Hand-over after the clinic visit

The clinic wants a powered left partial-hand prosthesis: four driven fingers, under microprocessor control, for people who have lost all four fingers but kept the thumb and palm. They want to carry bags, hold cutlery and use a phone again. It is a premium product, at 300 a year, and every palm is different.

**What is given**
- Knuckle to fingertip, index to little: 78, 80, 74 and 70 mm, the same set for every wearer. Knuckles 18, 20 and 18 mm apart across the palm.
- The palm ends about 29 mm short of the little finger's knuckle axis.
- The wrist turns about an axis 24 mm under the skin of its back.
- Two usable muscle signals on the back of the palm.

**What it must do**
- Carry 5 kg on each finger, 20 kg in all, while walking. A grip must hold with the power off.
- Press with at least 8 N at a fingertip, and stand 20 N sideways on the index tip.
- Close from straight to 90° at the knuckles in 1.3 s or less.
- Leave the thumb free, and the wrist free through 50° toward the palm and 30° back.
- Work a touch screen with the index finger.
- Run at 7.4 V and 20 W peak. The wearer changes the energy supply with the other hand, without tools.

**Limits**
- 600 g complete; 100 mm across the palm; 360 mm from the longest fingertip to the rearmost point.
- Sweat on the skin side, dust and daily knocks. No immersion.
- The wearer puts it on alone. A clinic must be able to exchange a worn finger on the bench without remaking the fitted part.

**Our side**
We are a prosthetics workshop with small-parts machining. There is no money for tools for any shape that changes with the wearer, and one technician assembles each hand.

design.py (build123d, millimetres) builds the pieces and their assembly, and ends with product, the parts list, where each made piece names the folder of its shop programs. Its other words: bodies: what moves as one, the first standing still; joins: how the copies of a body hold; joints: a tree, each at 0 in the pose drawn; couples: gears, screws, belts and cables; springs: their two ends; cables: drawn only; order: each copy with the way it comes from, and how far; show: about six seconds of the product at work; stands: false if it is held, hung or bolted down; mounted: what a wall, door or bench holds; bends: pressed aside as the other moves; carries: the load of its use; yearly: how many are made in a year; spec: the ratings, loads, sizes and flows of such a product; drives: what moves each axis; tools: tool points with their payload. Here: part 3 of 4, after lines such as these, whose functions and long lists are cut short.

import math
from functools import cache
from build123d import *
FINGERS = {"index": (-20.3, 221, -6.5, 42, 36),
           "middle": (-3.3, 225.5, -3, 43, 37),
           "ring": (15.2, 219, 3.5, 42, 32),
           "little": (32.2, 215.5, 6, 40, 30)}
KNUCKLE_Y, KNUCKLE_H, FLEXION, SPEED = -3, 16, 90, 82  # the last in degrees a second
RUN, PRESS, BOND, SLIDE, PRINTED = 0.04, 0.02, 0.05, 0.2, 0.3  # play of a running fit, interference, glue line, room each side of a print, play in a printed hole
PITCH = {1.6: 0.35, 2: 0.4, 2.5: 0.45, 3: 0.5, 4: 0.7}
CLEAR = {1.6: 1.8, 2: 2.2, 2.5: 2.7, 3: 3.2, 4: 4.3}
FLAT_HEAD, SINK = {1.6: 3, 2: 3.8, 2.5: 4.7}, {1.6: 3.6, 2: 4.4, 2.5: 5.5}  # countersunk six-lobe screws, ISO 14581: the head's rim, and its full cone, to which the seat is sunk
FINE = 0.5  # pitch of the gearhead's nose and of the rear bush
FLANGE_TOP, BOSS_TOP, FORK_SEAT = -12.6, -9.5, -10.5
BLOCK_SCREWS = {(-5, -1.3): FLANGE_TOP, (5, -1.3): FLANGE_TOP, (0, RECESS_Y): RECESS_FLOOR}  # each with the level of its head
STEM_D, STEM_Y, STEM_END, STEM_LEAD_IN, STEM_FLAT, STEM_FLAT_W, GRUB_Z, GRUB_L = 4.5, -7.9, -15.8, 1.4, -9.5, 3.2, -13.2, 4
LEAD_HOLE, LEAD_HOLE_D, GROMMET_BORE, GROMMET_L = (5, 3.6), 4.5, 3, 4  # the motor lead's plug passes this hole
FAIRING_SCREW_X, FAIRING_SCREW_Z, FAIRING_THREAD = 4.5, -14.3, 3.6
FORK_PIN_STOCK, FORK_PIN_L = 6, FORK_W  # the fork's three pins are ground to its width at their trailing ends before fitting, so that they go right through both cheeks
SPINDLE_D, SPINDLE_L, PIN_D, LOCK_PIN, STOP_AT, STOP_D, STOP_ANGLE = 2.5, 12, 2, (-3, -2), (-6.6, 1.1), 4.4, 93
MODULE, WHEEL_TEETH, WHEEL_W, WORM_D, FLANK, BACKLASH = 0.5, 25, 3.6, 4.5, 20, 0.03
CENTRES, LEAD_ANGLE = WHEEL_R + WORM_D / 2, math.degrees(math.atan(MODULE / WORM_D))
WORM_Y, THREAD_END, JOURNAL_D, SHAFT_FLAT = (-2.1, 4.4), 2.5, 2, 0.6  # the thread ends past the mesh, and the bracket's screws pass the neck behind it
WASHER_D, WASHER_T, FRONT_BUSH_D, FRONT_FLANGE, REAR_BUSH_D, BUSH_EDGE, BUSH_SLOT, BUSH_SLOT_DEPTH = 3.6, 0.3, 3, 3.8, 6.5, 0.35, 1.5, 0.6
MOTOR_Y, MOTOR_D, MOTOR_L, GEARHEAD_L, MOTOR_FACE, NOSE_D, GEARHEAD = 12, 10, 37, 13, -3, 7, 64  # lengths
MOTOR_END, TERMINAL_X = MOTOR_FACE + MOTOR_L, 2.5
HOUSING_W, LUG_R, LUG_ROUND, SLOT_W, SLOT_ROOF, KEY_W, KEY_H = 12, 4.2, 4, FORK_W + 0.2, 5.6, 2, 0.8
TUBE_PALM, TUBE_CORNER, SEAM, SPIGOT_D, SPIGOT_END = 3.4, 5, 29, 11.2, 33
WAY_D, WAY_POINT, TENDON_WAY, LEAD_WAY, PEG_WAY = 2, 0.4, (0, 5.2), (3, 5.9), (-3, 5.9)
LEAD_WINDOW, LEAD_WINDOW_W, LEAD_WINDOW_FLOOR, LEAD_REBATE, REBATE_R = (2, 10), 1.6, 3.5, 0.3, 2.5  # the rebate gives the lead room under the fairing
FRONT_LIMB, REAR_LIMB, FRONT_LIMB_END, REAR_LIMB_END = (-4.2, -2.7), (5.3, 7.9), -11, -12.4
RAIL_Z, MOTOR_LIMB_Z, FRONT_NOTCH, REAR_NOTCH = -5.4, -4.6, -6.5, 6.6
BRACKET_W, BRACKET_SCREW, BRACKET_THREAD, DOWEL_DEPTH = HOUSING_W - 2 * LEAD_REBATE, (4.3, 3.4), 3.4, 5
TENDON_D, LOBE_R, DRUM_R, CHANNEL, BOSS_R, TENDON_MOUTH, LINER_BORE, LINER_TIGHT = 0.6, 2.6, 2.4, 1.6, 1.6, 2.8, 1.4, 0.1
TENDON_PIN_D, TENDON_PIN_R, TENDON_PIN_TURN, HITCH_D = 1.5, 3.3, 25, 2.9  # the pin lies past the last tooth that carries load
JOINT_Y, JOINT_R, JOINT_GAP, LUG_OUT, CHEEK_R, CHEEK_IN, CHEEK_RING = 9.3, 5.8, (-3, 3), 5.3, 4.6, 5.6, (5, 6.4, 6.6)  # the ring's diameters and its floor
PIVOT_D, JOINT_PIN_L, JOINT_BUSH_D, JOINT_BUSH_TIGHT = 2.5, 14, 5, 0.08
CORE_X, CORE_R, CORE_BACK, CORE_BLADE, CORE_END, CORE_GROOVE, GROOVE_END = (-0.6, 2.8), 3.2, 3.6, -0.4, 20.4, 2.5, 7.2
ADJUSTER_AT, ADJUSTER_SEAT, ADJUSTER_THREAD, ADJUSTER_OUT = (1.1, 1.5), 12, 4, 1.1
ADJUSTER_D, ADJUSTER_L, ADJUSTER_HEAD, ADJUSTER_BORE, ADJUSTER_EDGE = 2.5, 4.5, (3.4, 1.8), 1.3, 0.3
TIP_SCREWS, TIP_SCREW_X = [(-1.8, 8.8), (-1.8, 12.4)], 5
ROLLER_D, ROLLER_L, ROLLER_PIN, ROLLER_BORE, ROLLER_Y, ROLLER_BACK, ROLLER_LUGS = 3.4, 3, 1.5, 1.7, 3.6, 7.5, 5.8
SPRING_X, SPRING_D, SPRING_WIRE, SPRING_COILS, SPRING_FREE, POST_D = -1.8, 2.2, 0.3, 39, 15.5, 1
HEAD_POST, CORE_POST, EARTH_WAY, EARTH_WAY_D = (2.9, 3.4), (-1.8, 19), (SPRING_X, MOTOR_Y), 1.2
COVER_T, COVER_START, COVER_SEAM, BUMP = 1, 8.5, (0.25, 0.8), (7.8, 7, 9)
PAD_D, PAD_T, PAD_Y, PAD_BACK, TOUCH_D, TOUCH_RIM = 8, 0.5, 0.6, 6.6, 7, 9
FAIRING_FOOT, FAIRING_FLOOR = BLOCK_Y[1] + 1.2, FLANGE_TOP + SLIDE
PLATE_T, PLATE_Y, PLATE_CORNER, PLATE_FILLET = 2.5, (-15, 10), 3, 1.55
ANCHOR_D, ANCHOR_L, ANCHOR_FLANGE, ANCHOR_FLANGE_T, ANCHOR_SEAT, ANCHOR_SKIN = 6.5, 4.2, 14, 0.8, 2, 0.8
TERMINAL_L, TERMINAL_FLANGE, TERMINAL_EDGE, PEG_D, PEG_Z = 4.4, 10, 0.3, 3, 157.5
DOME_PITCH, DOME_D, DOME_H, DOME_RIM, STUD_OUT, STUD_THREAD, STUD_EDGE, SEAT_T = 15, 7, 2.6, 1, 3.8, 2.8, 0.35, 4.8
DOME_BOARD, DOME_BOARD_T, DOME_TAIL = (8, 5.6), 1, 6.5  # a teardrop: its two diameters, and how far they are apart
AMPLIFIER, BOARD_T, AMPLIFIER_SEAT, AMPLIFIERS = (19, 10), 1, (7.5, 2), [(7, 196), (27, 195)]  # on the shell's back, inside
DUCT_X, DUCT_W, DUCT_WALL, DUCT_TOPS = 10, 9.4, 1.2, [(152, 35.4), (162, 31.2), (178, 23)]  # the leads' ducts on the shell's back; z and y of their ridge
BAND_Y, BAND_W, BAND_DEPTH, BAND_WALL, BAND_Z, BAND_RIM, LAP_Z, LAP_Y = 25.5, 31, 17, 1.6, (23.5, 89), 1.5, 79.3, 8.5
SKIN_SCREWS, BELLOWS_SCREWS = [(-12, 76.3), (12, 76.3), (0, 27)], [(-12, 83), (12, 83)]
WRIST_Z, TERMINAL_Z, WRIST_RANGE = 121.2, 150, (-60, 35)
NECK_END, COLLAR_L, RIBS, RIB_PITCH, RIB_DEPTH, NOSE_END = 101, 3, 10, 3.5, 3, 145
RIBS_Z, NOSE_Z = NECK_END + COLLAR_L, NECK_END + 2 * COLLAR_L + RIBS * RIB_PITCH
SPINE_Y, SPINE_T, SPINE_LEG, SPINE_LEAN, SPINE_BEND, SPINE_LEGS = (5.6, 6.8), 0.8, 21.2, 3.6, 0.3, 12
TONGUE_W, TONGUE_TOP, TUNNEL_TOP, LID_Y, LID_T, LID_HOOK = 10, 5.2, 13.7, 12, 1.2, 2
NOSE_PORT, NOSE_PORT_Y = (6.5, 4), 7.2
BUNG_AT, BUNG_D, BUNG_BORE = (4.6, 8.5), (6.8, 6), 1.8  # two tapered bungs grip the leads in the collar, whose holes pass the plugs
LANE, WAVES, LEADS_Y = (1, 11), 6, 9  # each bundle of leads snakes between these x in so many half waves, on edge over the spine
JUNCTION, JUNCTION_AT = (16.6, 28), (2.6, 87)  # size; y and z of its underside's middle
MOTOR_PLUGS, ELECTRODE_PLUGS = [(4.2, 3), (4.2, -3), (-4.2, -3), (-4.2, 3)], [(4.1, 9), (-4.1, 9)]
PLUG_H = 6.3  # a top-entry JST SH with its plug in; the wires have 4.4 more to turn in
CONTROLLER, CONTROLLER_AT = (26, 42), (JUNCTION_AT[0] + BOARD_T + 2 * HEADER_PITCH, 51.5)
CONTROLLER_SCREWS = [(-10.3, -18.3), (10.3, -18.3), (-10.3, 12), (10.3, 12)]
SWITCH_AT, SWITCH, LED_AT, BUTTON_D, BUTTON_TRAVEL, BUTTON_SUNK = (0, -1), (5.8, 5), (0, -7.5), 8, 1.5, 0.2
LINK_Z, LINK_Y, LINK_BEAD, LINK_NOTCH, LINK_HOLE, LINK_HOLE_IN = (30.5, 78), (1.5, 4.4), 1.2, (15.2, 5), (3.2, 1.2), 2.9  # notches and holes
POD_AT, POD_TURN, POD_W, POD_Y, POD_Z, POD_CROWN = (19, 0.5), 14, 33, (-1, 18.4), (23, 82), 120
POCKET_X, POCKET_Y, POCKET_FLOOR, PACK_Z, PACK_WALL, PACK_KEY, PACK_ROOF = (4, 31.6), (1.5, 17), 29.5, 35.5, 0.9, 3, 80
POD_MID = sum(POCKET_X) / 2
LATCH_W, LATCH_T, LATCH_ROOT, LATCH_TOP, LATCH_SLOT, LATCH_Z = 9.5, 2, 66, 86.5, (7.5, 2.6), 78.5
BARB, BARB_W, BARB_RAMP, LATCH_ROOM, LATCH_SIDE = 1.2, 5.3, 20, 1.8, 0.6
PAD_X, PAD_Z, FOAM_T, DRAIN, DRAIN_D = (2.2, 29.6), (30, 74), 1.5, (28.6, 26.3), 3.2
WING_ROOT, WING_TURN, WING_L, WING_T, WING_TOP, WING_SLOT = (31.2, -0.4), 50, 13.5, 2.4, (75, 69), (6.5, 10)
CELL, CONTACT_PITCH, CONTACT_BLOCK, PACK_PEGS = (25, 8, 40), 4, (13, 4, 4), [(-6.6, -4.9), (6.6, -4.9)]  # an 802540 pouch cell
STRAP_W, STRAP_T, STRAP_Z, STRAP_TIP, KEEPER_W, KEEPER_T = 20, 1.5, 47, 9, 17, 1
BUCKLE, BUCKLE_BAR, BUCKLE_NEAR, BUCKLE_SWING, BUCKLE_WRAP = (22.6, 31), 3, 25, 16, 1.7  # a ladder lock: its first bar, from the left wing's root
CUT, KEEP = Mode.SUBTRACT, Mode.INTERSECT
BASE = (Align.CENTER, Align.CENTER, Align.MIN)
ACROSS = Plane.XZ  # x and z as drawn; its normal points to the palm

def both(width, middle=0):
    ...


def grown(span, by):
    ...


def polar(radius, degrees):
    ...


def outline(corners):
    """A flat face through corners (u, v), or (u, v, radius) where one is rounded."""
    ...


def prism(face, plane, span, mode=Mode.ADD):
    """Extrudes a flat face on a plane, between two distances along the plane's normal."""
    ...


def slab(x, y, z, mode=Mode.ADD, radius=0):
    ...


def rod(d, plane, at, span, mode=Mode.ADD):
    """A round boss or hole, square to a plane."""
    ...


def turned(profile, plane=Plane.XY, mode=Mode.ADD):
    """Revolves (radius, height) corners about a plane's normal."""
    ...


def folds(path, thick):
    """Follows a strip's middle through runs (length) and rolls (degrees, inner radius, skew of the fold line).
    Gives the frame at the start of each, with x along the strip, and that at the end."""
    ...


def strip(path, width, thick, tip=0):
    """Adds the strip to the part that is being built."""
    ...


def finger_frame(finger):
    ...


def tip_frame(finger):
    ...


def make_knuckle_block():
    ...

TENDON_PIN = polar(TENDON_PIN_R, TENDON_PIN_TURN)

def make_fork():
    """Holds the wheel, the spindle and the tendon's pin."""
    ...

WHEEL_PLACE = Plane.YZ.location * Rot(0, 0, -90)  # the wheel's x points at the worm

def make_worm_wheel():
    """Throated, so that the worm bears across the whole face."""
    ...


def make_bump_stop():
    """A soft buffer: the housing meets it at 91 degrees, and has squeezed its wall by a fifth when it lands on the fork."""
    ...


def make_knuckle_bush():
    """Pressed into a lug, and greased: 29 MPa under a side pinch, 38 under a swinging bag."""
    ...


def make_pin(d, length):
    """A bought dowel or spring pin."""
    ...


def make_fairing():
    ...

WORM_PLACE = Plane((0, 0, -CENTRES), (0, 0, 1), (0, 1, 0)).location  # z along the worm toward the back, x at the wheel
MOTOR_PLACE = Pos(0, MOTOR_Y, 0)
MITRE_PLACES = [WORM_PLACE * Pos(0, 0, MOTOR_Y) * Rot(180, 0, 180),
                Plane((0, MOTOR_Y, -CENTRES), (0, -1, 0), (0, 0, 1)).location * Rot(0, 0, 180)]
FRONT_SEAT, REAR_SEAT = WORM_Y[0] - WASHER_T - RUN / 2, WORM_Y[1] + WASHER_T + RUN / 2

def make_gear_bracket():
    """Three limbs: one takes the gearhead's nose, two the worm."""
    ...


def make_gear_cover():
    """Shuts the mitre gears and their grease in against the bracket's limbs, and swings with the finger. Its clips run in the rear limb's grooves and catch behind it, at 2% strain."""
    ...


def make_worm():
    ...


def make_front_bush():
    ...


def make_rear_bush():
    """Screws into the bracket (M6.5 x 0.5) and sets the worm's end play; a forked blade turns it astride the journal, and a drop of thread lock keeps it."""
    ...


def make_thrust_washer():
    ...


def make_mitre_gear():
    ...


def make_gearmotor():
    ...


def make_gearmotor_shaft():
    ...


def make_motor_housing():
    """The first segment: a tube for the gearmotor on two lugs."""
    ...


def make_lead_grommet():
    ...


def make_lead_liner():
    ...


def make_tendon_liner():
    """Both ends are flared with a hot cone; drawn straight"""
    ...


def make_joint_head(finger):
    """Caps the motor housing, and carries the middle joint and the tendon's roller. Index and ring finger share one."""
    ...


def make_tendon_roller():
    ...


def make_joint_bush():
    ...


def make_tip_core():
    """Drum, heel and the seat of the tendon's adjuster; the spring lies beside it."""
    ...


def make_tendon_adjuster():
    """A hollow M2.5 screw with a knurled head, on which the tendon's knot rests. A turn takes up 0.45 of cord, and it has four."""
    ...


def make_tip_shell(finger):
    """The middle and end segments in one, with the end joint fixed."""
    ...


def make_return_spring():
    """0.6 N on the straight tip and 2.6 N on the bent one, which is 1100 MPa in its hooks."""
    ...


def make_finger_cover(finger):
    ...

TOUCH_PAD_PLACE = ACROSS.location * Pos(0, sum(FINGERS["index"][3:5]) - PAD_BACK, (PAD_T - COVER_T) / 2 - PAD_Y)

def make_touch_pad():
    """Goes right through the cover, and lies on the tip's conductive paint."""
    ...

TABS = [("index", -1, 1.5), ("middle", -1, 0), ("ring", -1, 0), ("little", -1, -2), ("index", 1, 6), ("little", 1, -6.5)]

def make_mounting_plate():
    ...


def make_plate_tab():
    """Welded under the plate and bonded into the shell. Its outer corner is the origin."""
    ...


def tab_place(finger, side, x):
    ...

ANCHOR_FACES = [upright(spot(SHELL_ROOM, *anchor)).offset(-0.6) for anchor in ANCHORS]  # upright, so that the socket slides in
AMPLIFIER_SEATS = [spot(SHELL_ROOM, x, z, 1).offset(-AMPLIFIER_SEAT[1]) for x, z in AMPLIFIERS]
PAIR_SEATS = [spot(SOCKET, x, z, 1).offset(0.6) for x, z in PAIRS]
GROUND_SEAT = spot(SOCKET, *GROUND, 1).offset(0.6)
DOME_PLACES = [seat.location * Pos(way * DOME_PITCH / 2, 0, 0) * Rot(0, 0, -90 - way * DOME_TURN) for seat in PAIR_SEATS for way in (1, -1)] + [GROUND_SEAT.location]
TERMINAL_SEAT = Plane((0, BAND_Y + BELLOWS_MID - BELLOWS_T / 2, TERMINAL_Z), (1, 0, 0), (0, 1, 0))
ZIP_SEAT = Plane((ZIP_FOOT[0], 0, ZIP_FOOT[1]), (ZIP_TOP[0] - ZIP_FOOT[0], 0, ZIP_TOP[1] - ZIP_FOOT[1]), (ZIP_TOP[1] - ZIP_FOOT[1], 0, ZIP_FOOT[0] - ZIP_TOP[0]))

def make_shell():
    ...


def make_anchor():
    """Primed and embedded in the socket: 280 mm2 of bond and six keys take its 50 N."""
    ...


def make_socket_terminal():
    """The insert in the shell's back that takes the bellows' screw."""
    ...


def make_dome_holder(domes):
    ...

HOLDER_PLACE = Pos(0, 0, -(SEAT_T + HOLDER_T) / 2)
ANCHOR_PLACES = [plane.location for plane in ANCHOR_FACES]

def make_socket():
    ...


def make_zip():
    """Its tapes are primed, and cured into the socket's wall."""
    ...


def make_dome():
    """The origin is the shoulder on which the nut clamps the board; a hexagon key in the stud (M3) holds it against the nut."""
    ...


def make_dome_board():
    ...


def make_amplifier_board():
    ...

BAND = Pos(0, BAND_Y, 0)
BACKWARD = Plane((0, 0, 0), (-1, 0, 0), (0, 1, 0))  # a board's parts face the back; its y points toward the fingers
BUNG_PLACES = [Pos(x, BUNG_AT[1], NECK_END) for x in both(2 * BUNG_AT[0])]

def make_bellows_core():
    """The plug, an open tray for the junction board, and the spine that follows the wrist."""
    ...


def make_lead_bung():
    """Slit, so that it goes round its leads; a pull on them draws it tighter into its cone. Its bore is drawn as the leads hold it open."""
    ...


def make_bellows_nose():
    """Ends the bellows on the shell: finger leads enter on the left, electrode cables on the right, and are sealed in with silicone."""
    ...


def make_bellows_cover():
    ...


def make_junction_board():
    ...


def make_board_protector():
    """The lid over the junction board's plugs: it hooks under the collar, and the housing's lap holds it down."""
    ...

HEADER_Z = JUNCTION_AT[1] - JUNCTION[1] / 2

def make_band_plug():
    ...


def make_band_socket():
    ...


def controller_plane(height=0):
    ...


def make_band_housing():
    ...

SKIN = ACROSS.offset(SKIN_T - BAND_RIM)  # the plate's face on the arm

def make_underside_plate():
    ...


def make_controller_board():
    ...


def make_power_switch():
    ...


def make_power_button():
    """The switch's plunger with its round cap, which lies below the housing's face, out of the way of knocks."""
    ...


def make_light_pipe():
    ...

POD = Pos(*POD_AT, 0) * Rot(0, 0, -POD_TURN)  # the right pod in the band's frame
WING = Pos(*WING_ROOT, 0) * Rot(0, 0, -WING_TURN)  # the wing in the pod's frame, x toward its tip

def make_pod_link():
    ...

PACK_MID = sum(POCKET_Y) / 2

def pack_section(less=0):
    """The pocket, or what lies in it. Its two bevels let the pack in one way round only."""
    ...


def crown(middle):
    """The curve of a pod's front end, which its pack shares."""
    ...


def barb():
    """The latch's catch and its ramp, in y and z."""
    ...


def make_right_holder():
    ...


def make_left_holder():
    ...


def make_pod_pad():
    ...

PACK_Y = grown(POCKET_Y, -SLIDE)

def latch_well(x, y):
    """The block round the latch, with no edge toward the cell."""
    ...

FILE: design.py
def make_pack_case():
    """A closed shell; the latch lies in a well outside it, and takes 8 N on its tab to let go."""
    front, rim = PACK_Y[0], PACK_Z + BOARD_T
    well_x, well_y = both(LATCH_W + 2 * LATCH_SIDE), (front, front + LATCH_T + LATCH_ROOM)
    with BuildPart() as case:
        prism(pack_section(SLIDE), Plane.XY, (rim, POD_Z[1]))
        prism(pack_section(SLIDE + PACK_WALL), Plane.XY, (rim, PACK_ROOF), CUT)
        add(latch_well(grown(well_x, PACK_WALL), (front, well_y[1] + PACK_WALL)))
        prism(crown(0), ACROSS, both(40), KEEP)
        slab(well_x, well_y, (LATCH_ROOT, POD_Z[1]), CUT)
        prism(outline([(-LATCH_W / 2, LATCH_ROOT), (LATCH_W / 2, LATCH_ROOT), (LATCH_W / 2, LATCH_TOP, 1), (-LATCH_W / 2, LATCH_TOP, 1)]), ACROSS, (-front - LATCH_T, -front))
        prism(barb(), Plane.YZ, both(BARB_W))
        for x, y in PACK_PEGS:  # the board is bonded on the rim, over two pegs
            slab(both(3.4, x), (front, PACK_MID + y + 1.5), (rim, rim + 3))
            rod(2, Plane.XY, (x, PACK_MID + y), (PACK_Z + 0.1, rim))
        for z in (68, 71, 74):  # grip ribs, sunk in the holder's window
            slab(both(12), (PACK_Y[1], PACK_Y[1] + 0.5), both(1.2, z))
    return case.part


def make_pack_board():
    """Shuts the case; the contact pins press it onto the rim."""
    with BuildPart() as board:
        prism(Pos(0, -PACK_MID) * pack_section(SLIDE), Plane.XY, (0, BOARD_T))
        for at in PACK_PEGS:
            rod(CLEAR[2], Plane.XY, at, (0, BOARD_T), CUT)
    return board.part


def make_cell():
    with BuildPart() as cell:
        slab(both(CELL[0]), both(CELL[1]), (0, CELL[2]), radius=1.5)
    return cell.part


def make_contact_block():
    """Three sprung pins, for plus, thermistor and minus, at their working height: 1 mm down of 1.5."""
    with BuildPart() as block:
        slab(both(CONTACT_BLOCK[0]), both(CONTACT_BLOCK[1]), (POCKET_FLOOR, POCKET_FLOOR + CONTACT_BLOCK[2]))
        for k in (-1, 0, 1):
            rod(1.2, Plane.XY, (k * CONTACT_PITCH, 0), (POCKET_FLOOR, PACK_Z))
    return block.part


# The strap leaves its sewn end, loops round the right wing's bar, crosses the arm, wraps the buckle's middle bar and leaves under its lip.
LOOP_AT = WING_SLOT[1] + 0.9
LOOP, LOOP_RUN = (180, STRAP_T, 0), BUCKLE_NEAR - LOOP_AT
STRAP_PATH = [13, (-65, 3, 0), 4.2, LOOP, 2.6, (65, 5, 0), 17, (51, 10, 0), 100.1,
              (-170, BUCKLE_WRAP, 0), 0.5, (180, BUCKLE_WRAP, 0), 6, (100, 2, -22), 31, (-155, 3, -40), 41.1]
BUCKLE_STRAP_PATH = [LOOP_RUN / 2 - 0.1, LOOP, LOOP_RUN, LOOP, LOOP_RUN / 2 - 0.1]
KEEPER_PATH = [STRAP_W / 2 - 0.1, (180, STRAP_T + 0.05, 0), STRAP_W, (180, STRAP_T + 0.05, 0), STRAP_W / 2 - 0.1]
STRAP_FOLDS = folds(STRAP_PATH, STRAP_T)
RIGHT_WING = BAND * POD * WING * Pos(0, 0, STRAP_Z)
LEFT_WING = BAND * Pos(-POD_AT[0], POD_AT[1], 0) * Rot(0, 0, POD_TURN) * Pos(-WING_ROOT[0], WING_ROOT[1], STRAP_Z) * Rot(0, 0, 180 + WING_TURN)
BUCKLE_PLACE = LEFT_WING * Pos(BUCKLE_NEAR, 0, 0) * Rot(0, 0, BUCKLE_SWING) * Pos((BUCKLE[0] - BUCKLE_BAR) / 2, 0, 0) * ACROSS.location
STRAP_PLACE = RIGHT_WING * Plane((LOOP_AT, -1.5 * STRAP_T, 0), (-1, 0, 0), (0, 1, 0)).location * STRAP_FOLDS[3].inverse()
KEEPER_PLACES = [STRAP_PLACE * STRAP_FOLDS[k] * Pos(along, 0, 1.5 * STRAP_T + 0.1 + KEEPER_T / 2) * Rot(180, 0, 90) for k, along in ((6, KEEPER_W / 2), (8, 67))]


def make_buckle_strap():
    with BuildPart() as strap:
        strip(BUCKLE_STRAP_PATH, STRAP_W, STRAP_T)
    return strap.part


def make_strap():
    with BuildPart() as strap:
        strip(STRAP_PATH, STRAP_W, STRAP_T, STRAP_TIP)
    return strap.part


def make_keeper():
    with BuildPart() as keeper:
        strip(KEEPER_PATH, KEEPER_W, KEEPER_T)
    return keeper.part


def make_buckle():
    with BuildPart() as buckle:
        slab(both(BUCKLE[0]), both(BUCKLE[1]), both(BUCKLE_BAR), radius=4)
        lip = (BUCKLE[0] - BUCKLE_BAR) / 2
        bars = -lip, lip - 2 * BUCKLE_WRAP - STRAP_T, lip
        for a, b in zip(bars, bars[1:]):
            slab(grown((a, b), -BUCKLE_BAR / 2), both(STRAP_W + 3), both(BUCKLE_BAR), CUT, radius=0.8)
        fillet(buckle.edges().filter_by(Plane.XY), 1.2)
    return buckle.part


# ================================================================ standard parts
@cache
def make_flat_screw(size, length):
    head, cone = FLAT_HEAD[size] / 2, SINK[size] / 2
    with BuildPart() as screw:
        turned([(0, 0), (head, 0), (head, head - cone), (size / 2, size / 2 - cone), (size / 2, 0.2 - length), (size / 2 - 0.2, -length), (0, -length)])
        with BuildSketch():
            Circle(0.3 * size)
            with PolarLocations(0.3 * size, 6):
                Circle(0.12 * size)
        extrude(amount=-0.35 * size, mode=CUT)
    return screw.part


def shank(size, length):
    turned([(0, 0), (size / 2, 0), (size / 2, 0.12 * size - length), (0.38 * size, -length), (0, -length)])


def key_socket(across, top, depth):
    with BuildSketch(Plane.XY.offset(top)) as socket:
        RegularPolygon(across / 2, 6, major_radius=False)
    extrude(socket.sketch, -depth, mode=CUT)


def domed_head(d, rim, top_d, height):
    with BuildSketch(Plane.XZ) as half:
        with BuildLine():
            Polyline((top_d / 2, height), (0, height), (0, 0), (d / 2, 0), (d / 2, rim))
            RadiusArc((top_d / 2, height), (d / 2, rim), d / 2)
        make_face()
    revolve(half.sketch, Axis.Z)


@cache
def make_button_screw(size, length):
    with BuildPart() as screw:
        domed_head(1.9 * size, 0.33, 3.1, 0.55 * size)
        shank(size, length)
        key_socket(2.5, 0.55 * size, 1.4)
    return screw.part


@cache
def make_pan_screw(size, length):
    with BuildPart() as screw:
        domed_head(2 * size, 0.35 * size, 1.2 * size, 0.8 * size)
        shank(size, length)
        for u, v in ((0.25, 1.1), (1.1, 0.25)):
            slab(both(u * size), both(v * size), (0.35 * size, size), CUT)
    return screw.part

@cache
def make_cap_screw(size, length):
    with BuildPart() as screw:
        Cylinder(1.5, size, align=BASE)
        shank(size, length)
        key_socket(1.5, size, 0.9)
    return screw.part


@cache
def make_grub_screw():
    with BuildPart() as screw:
        shank(3, GRUB_L)
        key_socket(1.5, 0, 1.6)
    return screw.part


@cache
def make_nut():
    with BuildPart() as nut:
        with BuildSketch():
            RegularPolygon(5.5 / 2, 6, major_radius=False)
            Circle(1.5, mode=CUT)
        extrude(amount=2.4)
        turned([(0, 0), (2.75, 0), (3.2, 0.35), (3.2, 2.05), (2.75, 2.4), (0, 2.4)], mode=KEEP)
    return nut.part


@cache
def make_insert(size, length):
    with BuildPart() as insert:
        turned([(size / 2, 0), (size / 2 + 0.5, 0), (size / 2 + 0.5, -length), (size / 2, -length)])
    return insert.part


# ================================================================ where the copies stand
def on(plane, at=(0, 0), height=0):
    """A place on a plane, with z along its normal."""
    return plane.location * Pos(*at, height)


def each(*places, frame=finger_frame):
    """The same places on all four fingers."""
    return [frame(finger) * place for finger in FINGERS for place in places]


def roller_place(finger):
    return tip_frame(finger) * on(Plane.YZ, (ROLLER_Y - JOINT_Y, -ROLLER_BACK))


SPRING_WAY = (Vector(0, *CORE_POST) - Vector(0, *HEAD_POST)).normalized()
SPRING_ENDS = [Vector(SPRING_X, *post) + SPRING_WAY * side * (POST_D + SPRING_WIRE) / 2 for post, side in ((HEAD_POST, -1), (CORE_POST, 1))]
ADJUSTER_PLACE = Pos(*ADJUSTER_AT, ADJUSTER_SEAT + ADJUSTER_OUT)
TOWARD_BACK = Plane((0, 0, 0), (1, 0, 0), (0, 1, 0))
PODS = [BAND * Pos(-POD_AT[0], POD_AT[1], 0) * Rot(0, 0, POD_TURN), BAND * POD]  # left, right
PACKS = [pod * Pos(way * POD_MID, 0, 0) for pod, way in zip(PODS, (-1, 1))]
CONTROLLER_PLACE = BAND * controller_plane().location
JUNCTION_PLACE = BAND * Pos(0, *JUNCTION_AT) * BACKWARD.location
HEADER_PLACE = BAND * Pos(0, JUNCTION_AT[0] + BOARD_T, HEADER_Z)
AMPLIFIER_PLACES = [seat.location * Rot(180, 0, 90) for seat in AMPLIFIER_SEATS]
CELL_PLACE = Pos(0, PACK_Y[1] - PACK_WALL - CELL[1] / 2, PACK_ROOF - CELL[2])
HEADS = {"index": "Joint head-1", "middle": "Long joint head-1", "ring": "Joint head-2", "little": "Short joint head-1"}

if __name__ == "__main__":
    block, fork, wheel, bump_stop, fairing = make_knuckle_block(), make_fork(), make_worm_wheel(), make_bump_stop(), make_fairing()
    housing, bracket, worm, mitre = make_motor_housing(), make_gear_bracket(), make_worm(), make_mitre_gear()
    front_bush, rear_bush, washer, knuckle_bush, gear_cover = make_front_bush(), make_rear_bush(), make_thrust_washer(), make_knuckle_bush(), make_gear_cover()
    gearmotor, motor_shaft, head, core = make_gearmotor(), make_gearmotor_shaft(), make_joint_head("index"), make_tip_core()
    grommet, liner, tendon_liner, joint_bush = make_lead_grommet(), make_lead_liner(), make_tendon_liner(), make_joint_bush()
    roller, spring, adjuster, tab = make_tendon_roller(), make_return_spring(), make_tendon_adjuster(), make_plate_tab()
    anchor, pair_holder, dome, dome_board, amplifier = make_anchor(), make_dome_holder(2), make_dome(), make_dome_board(), make_amplifier_board()
    link, case, pack_board, cell, contacts, keeper = make_pod_link(), make_pack_case(), make_pack_board(), make_cell(), make_contact_block(), make_keeper()
    assembly = Compound(children=[
        make_shell(),  # Shell-1
        make_socket(),  # Socket-1
        *[place * anchor for place in ANCHOR_PLACES],  # Anchor
        *[on(plane, height=ANCHOR_SEAT) * make_button_screw(4, 6) for plane in ANCHOR_FACES],  # Anchor screw
        *[seat.location * HOLDER_PLACE * pair_holder for seat in PAIR_SEATS],  # Double holder
        GROUND_SEAT.location * HOLDER_PLACE * make_dome_holder(1),  # Single holder-1
        *[place * dome for place in DOME_PLACES],  # Dome
        *[place * dome_board for place in DOME_PLACES],  # Dome board
        *[place * Pos(0, 0, DOME_BOARD_T) * make_nut() for place in DOME_PLACES],  # Dome nut
        ZIP_SEAT.location * make_zip(),  # Zip-1
        TERMINAL_SEAT.location * make_socket_terminal(),  # Socket terminal-1
        *[place * amplifier for place in AMPLIFIER_PLACES],  # Amplifier board
        make_mounting_plate(),  # Mounting plate-1
        *[tab_place(*where) * tab for where in TABS],  # Plate tab
        *[place * block for place in each(Pos())],  # Knuckle block
        *[place * make_flat_screw(2, 6) for place in each(*(Pos(*at, level) for at, level in BLOCK_SCREWS.items()))],  # Block screw
        *[place * make_grub_screw() for place in each(on(ACROSS, (0, GRUB_Z), GRUB_L - STEM_FLAT))],  # Lock screw
        *[place * grommet for place in each(Pos(*LEAD_HOLE, GROMMET_L / 2 - KNUCKLE_H - PLATE_T))],  # Lead grommet
        *[place * liner for place in each(Pos(*LEAD_WAY, (LEAD_WINDOW[1] + SEAM) / 2))],  # Lead liner
        *[place * tendon_liner for place in each(Pos(*TENDON_WAY, (SLOT_ROOF + SEAM) / 2))],  # Tendon liner
        *[place * fairing for place in each(Pos())],  # Fairing
        *[place * make_pan_screw(1.6, 4) for place in each(*(Pos(x, FAIRING_FOOT, FAIRING_SCREW_Z) * TOWARD_BACK.location for x in both(2 * FAIRING_SCREW_X)))],  # Fairing screw
        *[place * fork for place in each(Pos())],  # Fork
        *[place * wheel for place in each(WHEEL_PLACE)],  # Worm wheel
        *[place * make_pin(PIN_D, FORK_PIN_L) for place in each(*(on(Plane.YZ, at, -FORK_PIN_L / 2) for at in (LOCK_PIN, STOP_AT)))],  # Fork pin
        *[place * bump_stop for place in each(on(Plane.YZ, STOP_AT))],  # Bump stop
        *[place * make_pin(TENDON_PIN_D, FORK_PIN_L) for place in each(on(Plane.YZ, TENDON_PIN, -FORK_PIN_L / 2))],  # Tendon pin
        *[place * make_pin(SPINDLE_D, SPINDLE_L) for place in each(on(Plane.YZ, height=BRACKET_W / 2 - SPINDLE_L))],  # Spindle
        *[place * housing for place in each(Pos())],  # Motor housing
        *[place * knuckle_bush for place in each(*(on(Plane.YZ, height=x) for x in both((BRACKET_W + SLOT_W) / 2)))],  # Knuckle bush
        *[place * bracket for place in each(Pos())],  # Gear bracket
        *[place * make_cap_screw(1.6, 5) for place in each(*(Pos(x, BRACKET_SCREW[1], RAIL_Z) * Rot(180, 0, 0) for x in both(2 * BRACKET_SCREW[0])))],  # Bracket screw
        *[place * front_bush for place in each(WORM_PLACE)],  # Front bush
        *[place * rear_bush for place in each(WORM_PLACE)],  # Rear bush
        *[place * washer for place in each(*(WORM_PLACE * Pos(0, 0, y) for y in grown(WORM_Y, WASHER_T / 2)))],  # Thrust washer
        *[place * worm for place in each(WORM_PLACE)],  # Worm
        *[place * mitre for place in each(*MITRE_PLACES)],  # Mitre gear
        *[place * gear_cover for place in each(Pos())],  # Gear cover
        *[place * gearmotor for place in each(MOTOR_PLACE)],  # Gearmotor
        *[place * motor_shaft for place in each(MOTOR_PLACE)],  # Gearmotor shaft
        *[finger_frame(finger) * head for finger in ("index", "ring")],  # Joint head
        finger_frame("middle") * make_joint_head("middle"),  # Long joint head-1
        finger_frame("little") * make_joint_head("little"),  # Short joint head-1
        *[place * make_pin(WAY_D, 8) for place in each(Pos(*PEG_WAY, SEAM - 4.5))],  # Head dowel
        *[roller_place(finger) * roller for finger in FINGERS],  # Tendon roller
        *[roller_place(finger) * Pos(0, 0, -3) * make_pin(ROLLER_PIN, 6) for finger in FINGERS],  # Roller pin
        *[place * joint_bush for place in each(*(on(Plane.YZ, height=x) for x in both(LUG_OUT + JOINT_GAP[1])), frame=tip_frame)],  # Joint bush
        *[place * make_pin(PIVOT_D, JOINT_PIN_L) for place in each(on(Plane.YZ, height=-JOINT_PIN_L / 2), frame=tip_frame)],  # Joint pin
        *[place * core for place in each(Pos(), frame=tip_frame)],  # Tip core
        *[place * make_pin(POST_D, 4) for place in each(on(Plane.YZ, HEAD_POST, CORE_X[0] - 4.4), frame=tip_frame)],  # Head post
        *[place * make_pin(POST_D, 5) for place in each(on(Plane.YZ, CORE_POST, JOINT_GAP[0] + PRINTED), frame=tip_frame)],  # Core post
        *[place * spring for place in each(Plane(SPRING_ENDS[0], SPRING_WAY.cross(Axis.X.direction), SPRING_WAY).location, frame=tip_frame)],  # Return spring
        *[place * adjuster for place in each(ADJUSTER_PLACE, frame=tip_frame)],  # Tendon adjuster
        tip_frame("index") * make_tip_shell("index"),  # Index tip-1
        tip_frame("middle") * make_tip_shell("middle"),  # Middle tip-1
        tip_frame("ring") * make_tip_shell("ring"),  # Ring tip-1
        tip_frame("little") * make_tip_shell("little"),  # Little tip-1
        *[place * make_flat_screw(1.6, 5) for place in each(*(on(Plane.YZ, at, TIP_SCREW_X) for at in TIP_SCREWS), frame=tip_frame)],  # Tip screw
        finger_frame("index") * make_finger_cover("index"),  # Index cover-1
        finger_frame("middle") * make_finger_cover("middle"),  # Middle cover-1
        finger_frame("ring") * make_finger_cover("ring"),  # Ring cover-1
        finger_frame("little") * make_finger_cover("little"),  # Little cover-1
        finger_frame("index") * TOUCH_PAD_PLACE * make_touch_pad(),  # Touch pad-1
        BAND * make_bellows_core(),  # Bellows core-1
        BAND * make_bellows_cover(),  # Bellows cover-1
        BAND * make_bellows_nose(),  # Bellows nose-1
        BAND * Pos(0, TONGUE_TOP, TERMINAL_Z) * TOWARD_BACK.location * make_button_screw(4, 8),  # Terminal screw-1
        JUNCTION_PLACE * make_junction_board(),  # Junction board-1
        HEADER_PLACE * make_band_plug(),  # Band plug-1
        BAND * make_board_protector(),  # Board protector-1
        *[BAND * place * make_lead_bung() for place in BUNG_PLACES],  # Lead bung
        *[BAND * on(ACROSS, at, -BAND_RIM) * make_insert(2.5, 4) for at in BELLOWS_SCREWS],  # Bellows insert
        *[BAND * on(SKIN, at) * make_flat_screw(2.5, 6) for at in BELLOWS_SCREWS],  # Bellows screw
        BAND * make_band_housing(),  # Band housing-1
        *[BAND * on(ACROSS, at, -BAND_RIM) * make_insert(2, 3) for at in SKIN_SCREWS],  # Housing insert
        BAND * make_underside_plate(),  # Underside plate-1
        *[BAND * on(SKIN, at) * make_flat_screw(2, 5) for at in SKIN_SCREWS],  # Plate screw
        CONTROLLER_PLACE * make_controller_board(),  # Controller board-1
        HEADER_PLACE * make_band_socket(),  # Band socket-1
        *[CONTROLLER_PLACE * Pos(*at, 0) * Rot(180, 0, 0) * make_pan_screw(2, 5) for at in CONTROLLER_SCREWS],  # Board screw
        CONTROLLER_PLACE * Pos(*SWITCH_AT, BOARD_T) * make_power_switch(),  # Power switch-1
        CONTROLLER_PLACE * Pos(*SWITCH_AT, BOARD_T) * make_power_button(),  # Power button-1
        CONTROLLER_PLACE * Pos(*LED_AT, BAND_DEPTH - CONTROLLER_AT[0] - 3) * make_light_pipe(),  # Light pipe-1
        *[BAND * place * link for place in (Pos(0, 0, sum(LINK_Z)) * Rot(0, 180, 0), Pos())],  # Pod link
        PODS[0] * make_left_holder(),  # Left holder-1
        PODS[1] * make_right_holder(),  # Right holder-1
        *[pod * Pos(way * sum(PAD_X) / 2, -FOAM_T / 2, 0) * Rot(0, 0, 90 - 90 * way) * ACROSS.location * make_pod_pad() for pod, way in zip(PODS, (-1, 1))],  # Pod pad
        *[pack * Pos(0, PACK_MID, 0) * contacts for pack in PACKS],  # Contact block
        *[pack * case for pack in PACKS],  # Pack case
        *[pack * CELL_PLACE * cell for pack in PACKS],  # Cell
        *[pack * Pos(0, PACK_MID, PACK_Z) * pack_board for pack in PACKS],  # Pack board
        STRAP_PLACE * make_strap(),  # Strap-1
        *[place * keeper for place in KEEPER_PLACES],  # Keeper
        LEFT_WING * Plane(((LOOP_AT + BUCKLE_NEAR) / 2, -1.5 * STRAP_T, 0), (1, 0, 0), (0, 1, 0)).location * make_buckle_strap(),  # Buckle strap-1
        BUCKLE_PLACE * make_buckle(),  # Buckle-1
    ])


# ================================================================ the product
def made(folder, material, finish, **more):
    return {"folder": folder, "material": material, "finish": finish, **more}


def bought(name, finish="stainless steel", **more):
    return {"bought": name, "finish": finish, **more}


def thread(male, d, start, end, pitch=None):
    return {"male": male, "d": d, "pitch": pitch or PITCH[d], "from": list(start), "to": list(end)}


def flat_screw(size, length):
    return bought(f"ISO 14581 M{size}x{length} countersunk six-lobe screw", material="stainless steel 304",
                  threads=[thread(True, size, (0, 0, (size - SINK[size]) / 2), (0, 0, -length))])


def at(frame, *point):
    return [round(v, 3) for v in (frame * Pos(*point)).position]


def way(frame, *direction):
    return [round(v, 5) for v in (frame * Pos(*direction)).position - frame.position]


def put(copies, frame, direction, travel):
    return {"put": [copies] if isinstance(copies, str) else copies, "from": way(frame, *direction), "travel": travel}


def lead(d, colour, *runs):
    """A cable through runs of (body, frame, points...), smooth at every point."""
    stops = [(name, (frame * Pos(*point)).position) for name, frame, *points in runs for point in points]
    legs = [(b[1] - a[1]).normalized() for a, b in zip(stops, stops[1:])]
    headings = [(a + b).normalized() for a, b in zip(legs[:1] + legs, legs + legs[-1:])]
    return {"d": d, "finish": f"{colour} plastic",
            "through": [[name, [round(v, 2) for v in point], [round(v, 3) for v in heading]] for (name, point), heading in zip(stops, headings)]}


def group(name, first, *steps):
    return {"group": name, "steps": [{"put": [first] if isinstance(first, str) else first}, *steps]}


BLACK, RUBBER, SLATE, WEBBING = "#23252b plastic", "#2a2e38 rubber", "#46566b plastic", "#2b3345 fabric"
GEARMOTOR = "10 mm DC gear motor 4.5 V 1.5 W, planetary 64:1"
PUSH_SWITCH = "two-pin latching push switch 5.8 x 5.8, 30 V 0.1 A, with cap"
PIECES = {
    "Shell": made("shell", "PA12", "#44508f paint"),
    "Socket": made("socket", "silicone", "#3a4252 rubber"),
    "Anchor": made("anchor", "stainless steel 303", "stainless steel", threads=[thread(False, 4, (0, 0, 0), (0, 0, -ANCHOR_L))]),
    "Socket terminal": made("socket_terminal", "stainless steel 303", "stainless steel", threads=[thread(False, 4, (0, 0, 0), (0, 0, -TERMINAL_L))]),
    "Anchor screw": bought("ISO7380 M4x6"),
    "Terminal screw": bought("ISO7380 M4x8"),
    "Double holder": made("double_holder", "acetal (POM)", BLACK),
    "Single holder": made("single_holder", "acetal (POM)", BLACK),
    "Dome": made("dome", "stainless steel 316", "gold", threads=[thread(True, 3, (0, 0, STUD_OUT), (0, 0, STUD_OUT - STUD_THREAD))]),
    "Dome board": made("dome_board", "FR4", "green"),
    "Dome nut": bought("ISO4032 M3", "brass"),  # clamps the board's ring on the dome's shoulder; sealed with a dab of varnish
    "Zip": bought("nylon zip no. 3, 50 mm, self-locking slider", BLACK, material="PA6"),
    "Amplifier board": made("amplifier_board", "FR4", "green"),
    "Mounting plate": made("mounting_plate", "stainless steel 304", "stainless steel"),
    "Plate tab": made("plate_tab", "stainless steel 304", "stainless steel"),
    "Knuckle block": made("knuckle_block", "aluminium 7075-T6", "#d8c8bc anodised aluminium"),
    "Block screw": flat_screw(2, 6),  # all metric screws of the fingers have a patch of thread lock
    "Lock screw": bought(f"ISO4026 M3x{GRUB_L}", "blackened steel"),
    "Lead grommet": bought(f"slit silicone grommet {LEAD_HOLE_D} x {GROMMET_BORE} x {GROMMET_L}", "black rubber", material="silicone"),  # goes round the lead once its plug is through
    "Lead liner": bought(f"silicone sleeving {WAY_D} x 1.2", "black rubber", material="silicone"),
    "Tendon liner": bought(f"PTFE tube {WAY_D + LINER_TIGHT} x {LINER_BORE}", "white plastic", material="PTFE"),
    "Fairing": made("fairing", "PA6", "black plastic"),
    "Fairing screw": bought("ISO7045 M1.6x4"),
    "Fork": made("fork", "alloy steel 42CrMo4", "#63323a nickel"),  # hardened to 39 HRC, which yields at 1080 MPa: a side pinch of 20 N makes 380 in it, and a catch of 50 N 950
    "Worm wheel": made("worm_wheel", "copper-nickel-tin bronze C72900", "bronze"),  # cut from age-hardened bar, which yields near 1000 MPa: the walking load makes 715 in a tooth
    "Fork pin": bought(f"spring pin ISO 8752 {PIN_D}x{FORK_PIN_STOCK}, ground to {FORK_PIN_L}", material="stainless spring steel 301"),
    "Bump stop": made("bump_stop", "TPU", "white plastic"),
    "Tendon pin": bought(f"hardened dowel pin ISO 8734 {TENDON_PIN_D}x{FORK_PIN_STOCK}, ground to {FORK_PIN_L}", material="stainless steel 420"),
    "Spindle": bought(f"hardened dowel pin ISO 8734 {SPINDLE_D}x{SPINDLE_L}", material="stainless steel 420"),
    "Motor housing": made("motor_housing", "aluminium 7075-T6", "#1d1f26 anodised aluminium"),
    "Knuckle bush": made("knuckle_bush", "phosphor bronze", "bronze"),
    "Gear cover": made("gear_cover", "PA12", BLACK),
    "Gear bracket": made("gear_bracket", "alloy steel 42CrMo4", "blackened steel",
                         threads=[thread(False, REAR_BUSH_D, (0, REAR_LIMB[0], -CENTRES), (0, REAR_LIMB[1], -CENTRES), FINE),
                                  thread(False, NOSE_D, (0, MOTOR_Y, MOTOR_FACE), (0, MOTOR_Y, MOTOR_LIMB_Z), FINE)]),
    "Bracket screw": bought("ISO4762 M1.6x5"),
    "Front bush": made("front_bush", "phosphor bronze", "bronze"),
    "Rear bush": made("rear_bush", "phosphor bronze", "bronze", threads=[thread(True, REAR_BUSH_D, (0, 0, REAR_SEAT), (0, 0, REAR_LIMB[1]), FINE)]),
    "Thrust washer": bought("hardened shim washer 2.1 x 3.6 x 0.3", material="stainless steel 420"),
    "Worm": made("worm", "stainless steel 420", "steel"),  # worm, washers, mitre gears, spindle and all their bushes are packed with PTFE grease, renewed at the yearly service
    "Mitre gear": made("mitre_gear", "stainless steel 420", "steel"),
    "Gearmotor": bought(GEARMOTOR, grams=15.5, threads=[thread(True, NOSE_D, (0, 0, MOTOR_FACE), (0, 0, MOTOR_LIMB_Z), FINE)]),
    "Gearmotor shaft": bought(GEARMOTOR, grams=0.15),
    "Joint head": made("joint_head", "PA12", BLACK),
    "Long joint head": made("long_joint_head", "PA12", BLACK),
    "Short joint head": made("short_joint_head", "PA12", BLACK),
    "Head dowel": bought(f"spring pin ISO 8752 {WAY_D}x8", material="stainless spring steel 301"),
    "Tendon roller": made("tendon_roller", "acetal (POM)", "white plastic"),
    "Roller pin": bought(f"coiled spring pin ISO 8750 {ROLLER_PIN}x6", material="stainless spring steel 301"),
    "Joint bush": made("joint_bush", "phosphor bronze", "bronze"),
    "Joint pin": bought(f"hardened dowel pin ISO 8734 {PIVOT_D}x{JOINT_PIN_L}", material="stainless steel 420"),
    "Tip core": made("tip_core", "aluminium 7075-T6", "aluminium",
                     threads=[thread(False, ADJUSTER_D, (*ADJUSTER_AT, ADJUSTER_SEAT), (*ADJUSTER_AT, ADJUSTER_SEAT - ADJUSTER_THREAD))]),
    "Head post": bought(f"spring pin ISO 8752 {POST_D}x4", material="stainless spring steel 301"),
    "Core post": bought("spring pin ISO 8752 1x5", material="stainless spring steel 301"),
    "Return spring": made("return_spring", "spring steel", "steel"),
    "Tendon adjuster": made("tendon_adjuster", "stainless steel 303", "stainless steel", threads=[thread(True, ADJUSTER_D, (0, 0, -ADJUSTER_OUT), (0, 0, -ADJUSTER_L))]),
    **{f"{finger.title()} tip": made(f"{finger}_tip", "PA12", "#b9bcc0 paint" if finger == "index" else BLACK) for finger in FINGERS},
    "Tip screw": flat_screw(1.6, 5),
    **{f"{finger.title()} cover": made(f"{finger}_cover", "silicone", RUBBER) for finger in FINGERS},
    "Touch pad": made("touch_pad", "silicone", "#dfe5ea rubber"),  # a conductive grade; earthed through the tip's paint, its screws, core and spring, and a strand to the motor's case
    "Bellows core": made("bellows_core", "PA12", "#333c4e plastic"),
    "Bellows cover": made("bellows_cover", "silicone", "#333c4e rubber"),
    "Bellows nose": made("bellows_nose", "PA12", BLACK),
    "Junction board": made("junction_board", "FR4", "green"),
    "Band plug": bought("surface-mount right-angle pin header 2 x 7, 2.0 pitch, 2 A", BLACK, material="brass C260", grams=0.4),
    "Band socket": bought("surface-mount right-angle socket 2 x 7, 2.0 pitch, 2 A", BLACK, material="brass C260", grams=0.5),
    "Lead bung": bought(f"slit tapered silicone strain-relief bung 7 x {COLLAR_L}, bore 1.4", "black rubber", material="silicone"),
    "Board protector": made("board_protector", "PA12", BLACK),
    "Bellows insert": bought("INSERT M2.5x4", "brass"),
    "Bellows screw": flat_screw(2.5, 6),
    "Band housing": made("band_housing", "PA12", SLATE),
    "Housing insert": bought("INSERT M2x3", "brass"),
    "Underside plate": made("underside_plate", "stainless steel 316", "polished stainless steel"),
    "Plate screw": flat_screw(2, 5),
    "Controller board": made("controller_board", "FR4", "green"),
    "Board screw": bought("thread-forming pan head screw 2 x 5 for plastics", material="stainless steel 304", threads=[thread(True, 2, (0, 0, 0), (0, 0, -5), -0.9)]),
    "Power switch": bought(PUSH_SWITCH, BLACK, grams=0.4),
    "Power button": bought(PUSH_SWITCH, "grey plastic", grams=0.2),
    "Light pipe": bought("light pipe 2 x 6", "clear", material="PC"),
    "Pod link": made("pod_link", "rubber EPDM", "black rubber"),  # lets its pod follow the arm; drawn at one angle
    "Left holder": made("left_holder", "PA12", SLATE),
    "Right holder": made("right_holder", "PA12", SLATE),
    "Pod pad": made("pod_pad", "foam", "#2c3342 foam"),
    "Contact block": bought("battery connector with 3 sprung contact pins, 3 A", BLACK, material="brass C260", grams=0.5),  # brass pins in a nylon body
    "Pack case": made("pack_case", "PA12", SLATE),
    "Cell": bought("lithium-polymer cell 802540, 3.7 V 800 mAh, high-rate 5 C", "aluminium", grams=16),
    "Pack board": made("pack_board", "FR4", "green"),
    "Strap": made("strap", "fabric", WEBBING),
    "Keeper": made("keeper", "fabric", WEBBING),
    "Buckle strap": made("buckle_strap", "fabric", WEBBING),
    "Buckle": bought("ladder-lock buckle for 20 mm webbing", "black plastic", material="acetal (POM)"),
}

# Motor: 4.5 ohms, 0.04 mH and 3.05 mN m an ampere; 1 A at stall and half of it for good, the 4.5 V winding runs for a second at a time on 7.4 V,
# to which the duty is capped on full packs: 87 degrees a second free, 82 against cover and spring. The winding's figures are estimates.
# Gearhead 73%, mitre pair 92%, worm 30% efficient: greased (friction 0.1) it makes 37%, and still locks.
GEARING = GEARHEAD * WHEEL_TEETH * 0.73 * 0.92 * 0.3
PEAK, RATED = round(0.00305 * GEARING, 2), round(0.0015 * GEARING, 2)
CARRY_KG, HANDLE, HOOK_LEVER, WALKING = 5, (TUBE_PALM - COVER_T - 5, 14), 42, 1.5
HOLDING = round(9.81 * CARRY_KG * HOOK_LEVER / 1000 * WALKING, 1)
bodies, joints, joins, couples, drives, tools, springs, cables = {"hand": []}, [], [], [], [], [], [], []
finger_steps, fitting_steps, cover_steps = [], [], []
LEFT, RIGHT, PALM, BACK, DOWN, UP = (-1, 0, 0), (1, 0, 0), (0, -1, 0), (0, 1, 0), (0, 0, -1), (0, 0, 1)
WORLD, PORT_Y = Location(), BAND_Y + NOSE_PORT_Y

def snake(turns):
    """Half waves over the spine from the nose to the collar, without their ends. turns: x and y at each crest."""
    radius, z, points = RIBS * RIB_PITCH / (len(turns) - 1) / 2, NOSE_Z - COLLAR_L, []
    for (a, low), (b, high) in zip(turns, turns[1:]):
        way, quarter = math.copysign(1, b - a), [polar(radius, degrees) for degrees in (45, 90)]
        if abs(b - a) > 2 * radius + 1:
            wave = [(a + way * (radius - u), z - v) for u, v in quarter] + [(b - way * (radius - u), z - 2 * radius + v) for u, v in quarter[::-1]]
        else:
            wave = [((a + b) / 2, z - radius)]
        z -= 2 * radius
        points += [(x, BAND_Y + low + (high - low) * (x - a) / (b - a), level) for x, level in (*wave, (b, z))]
    return [("hand", WORLD, *points[:len(points) // 2]), ("wristband", WORLD, *points[len(points) // 2:-1])]


def through_bellows(x, y, layer, grip, plug):
    """A lead's runs from its duct to its plug: 73 long between the nose and its bung, which are 35 apart at rest and 68 at most.
    Its waves turn on a radius of 2.9, and of 2.2 when the bellows is shut. x, y: its place in the nose's port; layer: its height in the bundle; grip: its place in the bung."""
    side, rise, (u, v) = math.copysign(1, x), PORT_Y + y, grip
    crests = [(side * LANE[k % 2], LEADS_Y + layer) for k in range(WAVES - 1)]
    return [("hand", WORLD, (x, rise - 8, 167), (x, rise - 2.5, 158), (x, rise, NOSE_END + 3), (x, rise, NOSE_Z - 1), (x, rise + 0.3, NOSE_Z - COLLAR_L)),
            *snake([(x, NOSE_PORT_Y + y + 0.3), *crests, (side * BUNG_AT[0] + u, BUNG_AT[1] + v)]),
            ("wristband", BAND * BUNG_PLACES[side > 0], (u, v, COLLAR_L), (u, v, COLLAR_L / 2), (u, v, 0), (u, v + 1.4, -1.9), (u, v + 3.6, -3)),
            ("wristband", JUNCTION_PLACE, (plug[0], plug[1] + 0.4, BOARD_T + PLUG_H + 1.8), (*plug, BOARD_T + PLUG_H))]


for n, (finger, (*_, first, second)) in enumerate(FINGERS.items(), 1):
    k, t = finger_frame(finger), tip_frame(finger)
    one = lambda piece: f"{piece}-{n}"
    some = lambda piece, count=2: [f"{piece}-{count * (n - 1) + i + 1}" for i in range(count)]
    joint_head, tip, cover = HEADS[finger], f"{finger.title()} tip-1", f"{finger.title()} cover-1"
    (worm_gear, motor_gear), (lock_pin, stop_pin), washers = some("Mitre gear"), some("Fork pin"), some("Thrust washer")
    segment, end = f"{finger} segment", f"{finger} tip"
    bodies[segment] = [*map(one, ("Motor housing", "Gear bracket", "Front bush", "Rear bush", "Gearmotor", "Head dowel", "Tendon roller", "Roller pin", "Head post", "Lead liner")),
                       one("Tendon liner"), one("Gear cover"), *some("Knuckle bush"), *some("Bracket screw"), *some("Joint bush"), joint_head]
    bodies[end] = [*map(one, ("Tip core", "Joint pin", "Core post", "Tendon adjuster", "Return spring")), *some("Tip screw"), tip, cover] + ["Touch pad-1"] * (finger == "index")
    bodies[f"{finger} worm"] = [one("Worm"), worm_gear, *washers]
    bodies[f"{finger} motor shaft"] = [one("Gearmotor shaft"), motor_gear]
    # The knuckle stalls just past its range: open, the bracket's rear limb on the block; closed, the housing's root flat on the fork's cheeks, past the soft bump stop.
    # Both bear the full stall torque: 180 N on 3.7 mm2 of the housing at the closed end.
    # The middle joint turns on its pin; only the cover bends with it
    joints += [
        {"name": f"{finger} knuckle", "type": "hinge", "on": "hand", "moves": segment, "at": at(k, 0, 0, 0), "axis": way(k, *RIGHT), "range": [0, FLEXION]},
        {"name": f"{finger} middle joint", "type": "hinge", "on": segment, "moves": end, "at": at(t, 0, 0, 0), "axis": way(k, *RIGHT), "range": [0, FLEXION], "flexes": cover},
        {"name": f"{finger} worm", "type": "hinge", "on": segment, "moves": f"{finger} worm", "at": at(k, 0, 0, -CENTRES), "axis": way(k, *BACK)},
        {"name": f"{finger} motor", "type": "hinge", "on": segment, "moves": f"{finger} motor shaft", "at": at(k, 0, MOTOR_Y, MOTOR_FACE), "axis": way(k, *UP)}]
    couples += [
        {"follows": f"{finger} worm", "drive": f"{finger} knuckle", "ratio": WHEEL_TEETH, "between": [one("Worm"), one("Worm wheel")]},
        {"follows": f"{finger} motor", "drive": f"{finger} worm", "ratio": 1, "between": [motor_gear, worm_gear]},
        {"follows": f"{finger} middle joint", "drive": f"{finger} knuckle", "ratio": 1, "cable": True}]
    drives.append({"joint": f"{finger} knuckle", "by": [one("Gearmotor"), one("Gearmotor shaft")], "rated": RATED, "peak": PEAK, "speed": SPEED})
    tools += [{"on": one("Motor housing"), "at": at(k, 0, *HANDLE), "payload_kg": CARRY_KG},
              {"on": tip, "at": at(k, 0, PAD_Y, first + second - PAD_BACK), "payload_kg": 0}]  # the pad has no rated load; it presses with 9 to 17 N at stall
    springs.append({"copy": one("Return spring"), "from": [segment, at(t, *SPRING_ENDS[0])], "to": [end, at(t, *SPRING_ENDS[1])]})
    joins += [[one("Spindle"), one("Fork"), "press"], [lock_pin, one("Fork"), "press"], [lock_pin, one("Worm wheel"), "press"], [stop_pin, one("Fork"), "press"],
              [one("Front bush"), one("Gear bracket"), "press"], [one("Lead liner"), one("Motor housing"), "press"], [one("Lead grommet"), "Mounting plate-1", "press"],
              [one("Tendon liner"), one("Motor housing"), "press"], *([bush, joint_head, "press"] for bush in some("Joint bush")),
              *([bush, one("Motor housing"), "press"] for bush in some("Knuckle bush")), [one("Gear cover"), one("Gear bracket"), "snap"],
              [one("Rear bush"), one("Gear bracket"), "glue"], [one("Gearmotor"), one("Gear bracket"), "glue"], [one("Tendon pin"), one("Fork"), "glue"],  # thread lock
              [worm_gear, one("Worm"), "glue"], [motor_gear, one("Gearmotor shaft"), "glue"],
              [joint_head, one("Motor housing"), "glue"], [one("Head dowel"), one("Motor housing"), "press"], [one("Roller pin"), joint_head, "press"],
              [one("Head post"), joint_head, "press"], [one("Core post"), one("Tip core"), "press"], [one("Joint pin"), one("Tip core"), "press"],
              [cover, one("Motor housing"), "press"], [cover, tip, "press"]]  # stretched on by hand, and kept by the finger's swelling
    # The tendon: braided polyethylene of 450 N, doubled; 150 N at stall. Its bight is hitched on the fork's pin, and its ends are knotted above the adjuster.
    # It is run in at stall, and then set until the heel just lifts. Hitch and knot aren't drawn
    cord_x, cord_y = ADJUSTER_AT
    for o in both(TENDON_D):
        cables.append({"d": TENDON_D, "finish": "#e6e4dc plastic", "through": [
            ["hand", at(k, o, *TENDON_PIN), way(k, 0, 0.3, 1)], [segment, at(k, o, TENDON_WAY[1] - 0.3, SLOT_ROOF + 0.5), way(k, 0, 0.1, 1)],
            [segment, at(k, o, TENDON_WAY[1] + 0.2, SEAM - 1), way(k, *UP)],
            [segment, at(t, cord_x / 2 + o, ROLLER_Y + (ROLLER_D + TENDON_D) / 2 - JOINT_Y, -ROLLER_BACK), way(k, 0.06, 0.1, 1)],
            [end, at(t, cord_x + o, 0, DRUM_R + CHANNEL / 2), way(k, 0, *polar(1, 20))],
            [end, at(t, cord_x + o, cord_y, DRUM_R + CHANNEL + BOSS_R), way(k, *UP)],
            [end, at(t * ADJUSTER_PLACE, o, 0, ADJUSTER_HEAD[1] + 1), way(k, *UP)]]})
    if finger == "index":  # the touch pad's earth strand, pinched under the spring's post and bonded to the motor's case
        cables.append(lead(0.3, "grey", (segment, t, (SPRING_X, *HEAD_POST)), (segment, k, (*EARTH_WAY, first - CORE_R), (*EARTH_WAY, MOTOR_END + 1.6), (-2, MOTOR_Y + 2.4, MOTOR_END))))
    for side, colour in ((1, "red"), (-1, "black")):  # a flat twin lead, 0.5 x 1: down the housing, over the spindle's end in a gap of 1.4, and through the plate
        o, (wx, wy), (hx, hy), (px, py) = side * 0.25, LEAD_WAY, LEAD_HOLE, MOTOR_PLUGS[n - 1]
        x, beside, root = 0.6 * (n - 2.5) - DUCT_X, HOUSING_W / 2 + 0.2, at(k, hx, hy, -KNUCKLE_H)[0]
        cables.append(lead(
            0.5, colour,
            (segment, k, (side * TERMINAL_X, MOTOR_Y - 0.5, MOTOR_END + 0.8), (wx - 0.6 + 2 * o, 8, MOTOR_END + 0.9), (wx + o, wy, SPIGOT_END - 1), (wx + o, wy, SEAM - 1),
             (wx + o, wy, LEAD_WINDOW[1] + 2), (wx + o, wy, LEAD_WINDOW[1] - 1), (beside - 1.2, wy + o, 5.4), (beside, wy + o - 0.6, 2.6)),
            ("hand", k, (beside, o - 0.5, -3), (beside, hy + o - 1, -9.5), (beside, hy + o, FLANGE_TOP + 0.6), (hx + 0.5, hy + o, 1 - KNUCKLE_H), (hx, hy + o, -KNUCKLE_H - PLATE_T - 2)),
            ("hand", WORLD, (root * 0.85 + x * 0.15, 5 + o, 207.6), (root * 0.3 + x * 0.7, 9 + o, 206), (x + 1, 15 + o, 201), (x + 0.5, 20 + o, 188)),
            *through_bellows(x, o, n - 2.5 + o, polar(0.62, 90 * n + 22.5 * side), (px + side / 2, py))))
    finger_steps += [
        group(f"{finger} motor", [one("Gearmotor"), one("Gearmotor shaft")], put(motor_gear, k, DOWN, 5)),
        group(f"{finger} worm", one("Worm"), put(washers[0], k, PALM, 4), put(washers[1], k, BACK, 8)),  # the grease keeps the washers on the journals
        group(f"{finger} drive", one("Gear bracket"), *(put(copy, k, BACK, 26) for copy in (one("Front bush"), f"@{finger} worm", one("Rear bush"), worm_gear)),
              put(f"@{finger} motor", k, UP, 10)),
        group(f"{finger} root", one("Fork"), put(one("Worm wheel"), k, UP, 14), put(one("Bump stop"), k, UP, 6), put([lock_pin, stop_pin, one("Tendon pin")], k, RIGHT, 7)),
        group(f"{finger} head", joint_head, put(some("Joint bush")[0], k, LEFT, 6), put(some("Joint bush")[1], k, RIGHT, 6), put(one("Head post"), k, LEFT, 8)),
        group(f"{finger} tip", one("Tip core"), put(one("Core post"), k, LEFT, 6), put(one("Tendon adjuster"), k, UP, 13), put(tip, k, UP, 30), put(some("Tip screw"), k, RIGHT, 10)),
        group(f"{finger} finger", one("Motor housing"), put([one("Head dowel"), one("Lead liner"), one("Tendon liner")], k, UP, 27),
              put(some("Knuckle bush")[0], k, LEFT, 6), put(some("Knuckle bush")[1], k, RIGHT, 6), put(f"@{finger} root", k, DOWN, 12),
              put(one("Spindle"), k, RIGHT, 14), put(f"@{finger} drive", k, DOWN, 56), put(some("Bracket screw"), k, DOWN, 16), put(one("Gear cover"), k, BACK, 16),
              put(f"@{finger} head", k, UP, 10),
              put(one("Tendon roller"), k, PALM, 14), put(one("Roller pin"), k, RIGHT, 12), put(f"@{finger} tip", k, UP, 14), put(one("Joint pin"), k, RIGHT, 16),
              put(one("Return spring"), k, BACK, 12))]
    fitting_steps += [put(one("Knuckle block"), k, UP, 125), put(some("Block screw", 3), k, UP, 125), put(one("Lead grommet"), k, UP, 125)]
    cover_steps += [put(f"@{finger} finger", k, UP, 125), put(one("Lock screw"), k, PALM, 16), put(one("Fairing"), k, BACK, 55), put(some("Fairing screw"), k, BACK, 20)]

bodies["wristband"] = [
    "Bellows core-1", "Bellows cover-1", "Junction board-1", "Board protector-1", "Band housing-1", "Underside plate-1", "Controller board-1", "Power switch-1",
    "Band plug-1", "Band socket-1", "Light pipe-1", "Left holder-1", "Right holder-1", "Strap-1", "Buckle strap-1", "Buckle-1",
    *(f"{piece}-{n}" for piece in ("Bellows insert", "Bellows screw", "Lead bung", "Pod link", "Pod pad", "Contact block", "Pack case", "Cell", "Pack board", "Keeper") for n in (1, 2)),
    *(f"{piece}-{n}" for piece in ("Housing insert", "Plate screw") for n in (1, 2, 3)), *(f"Board screw-{n}" for n in (1, 2, 3, 4))]
bodies["button"] = ["Power button-1"]
joints += [
    # The bellows bends over its whole length, and also stretches, shortens and bends sideways with the wearer's wrist; one hinge
    {"name": "bellows", "type": "hinge", "on": "hand", "moves": "wristband", "at": at(BAND, 0, sum(SPINE_Y) / 2, WRIST_Z), "axis": RIGHT,
     "range": list(WRIST_RANGE), "flexes": "Bellows core-1", "holds_by": "hand"},
    {"name": "power", "type": "slide", "on": "wristband", "moves": "button", "at": at(CONTROLLER_PLACE, *SWITCH_AT, SWITCH[1]), "axis": PALM, "range": [0, BUTTON_TRAVEL]}]
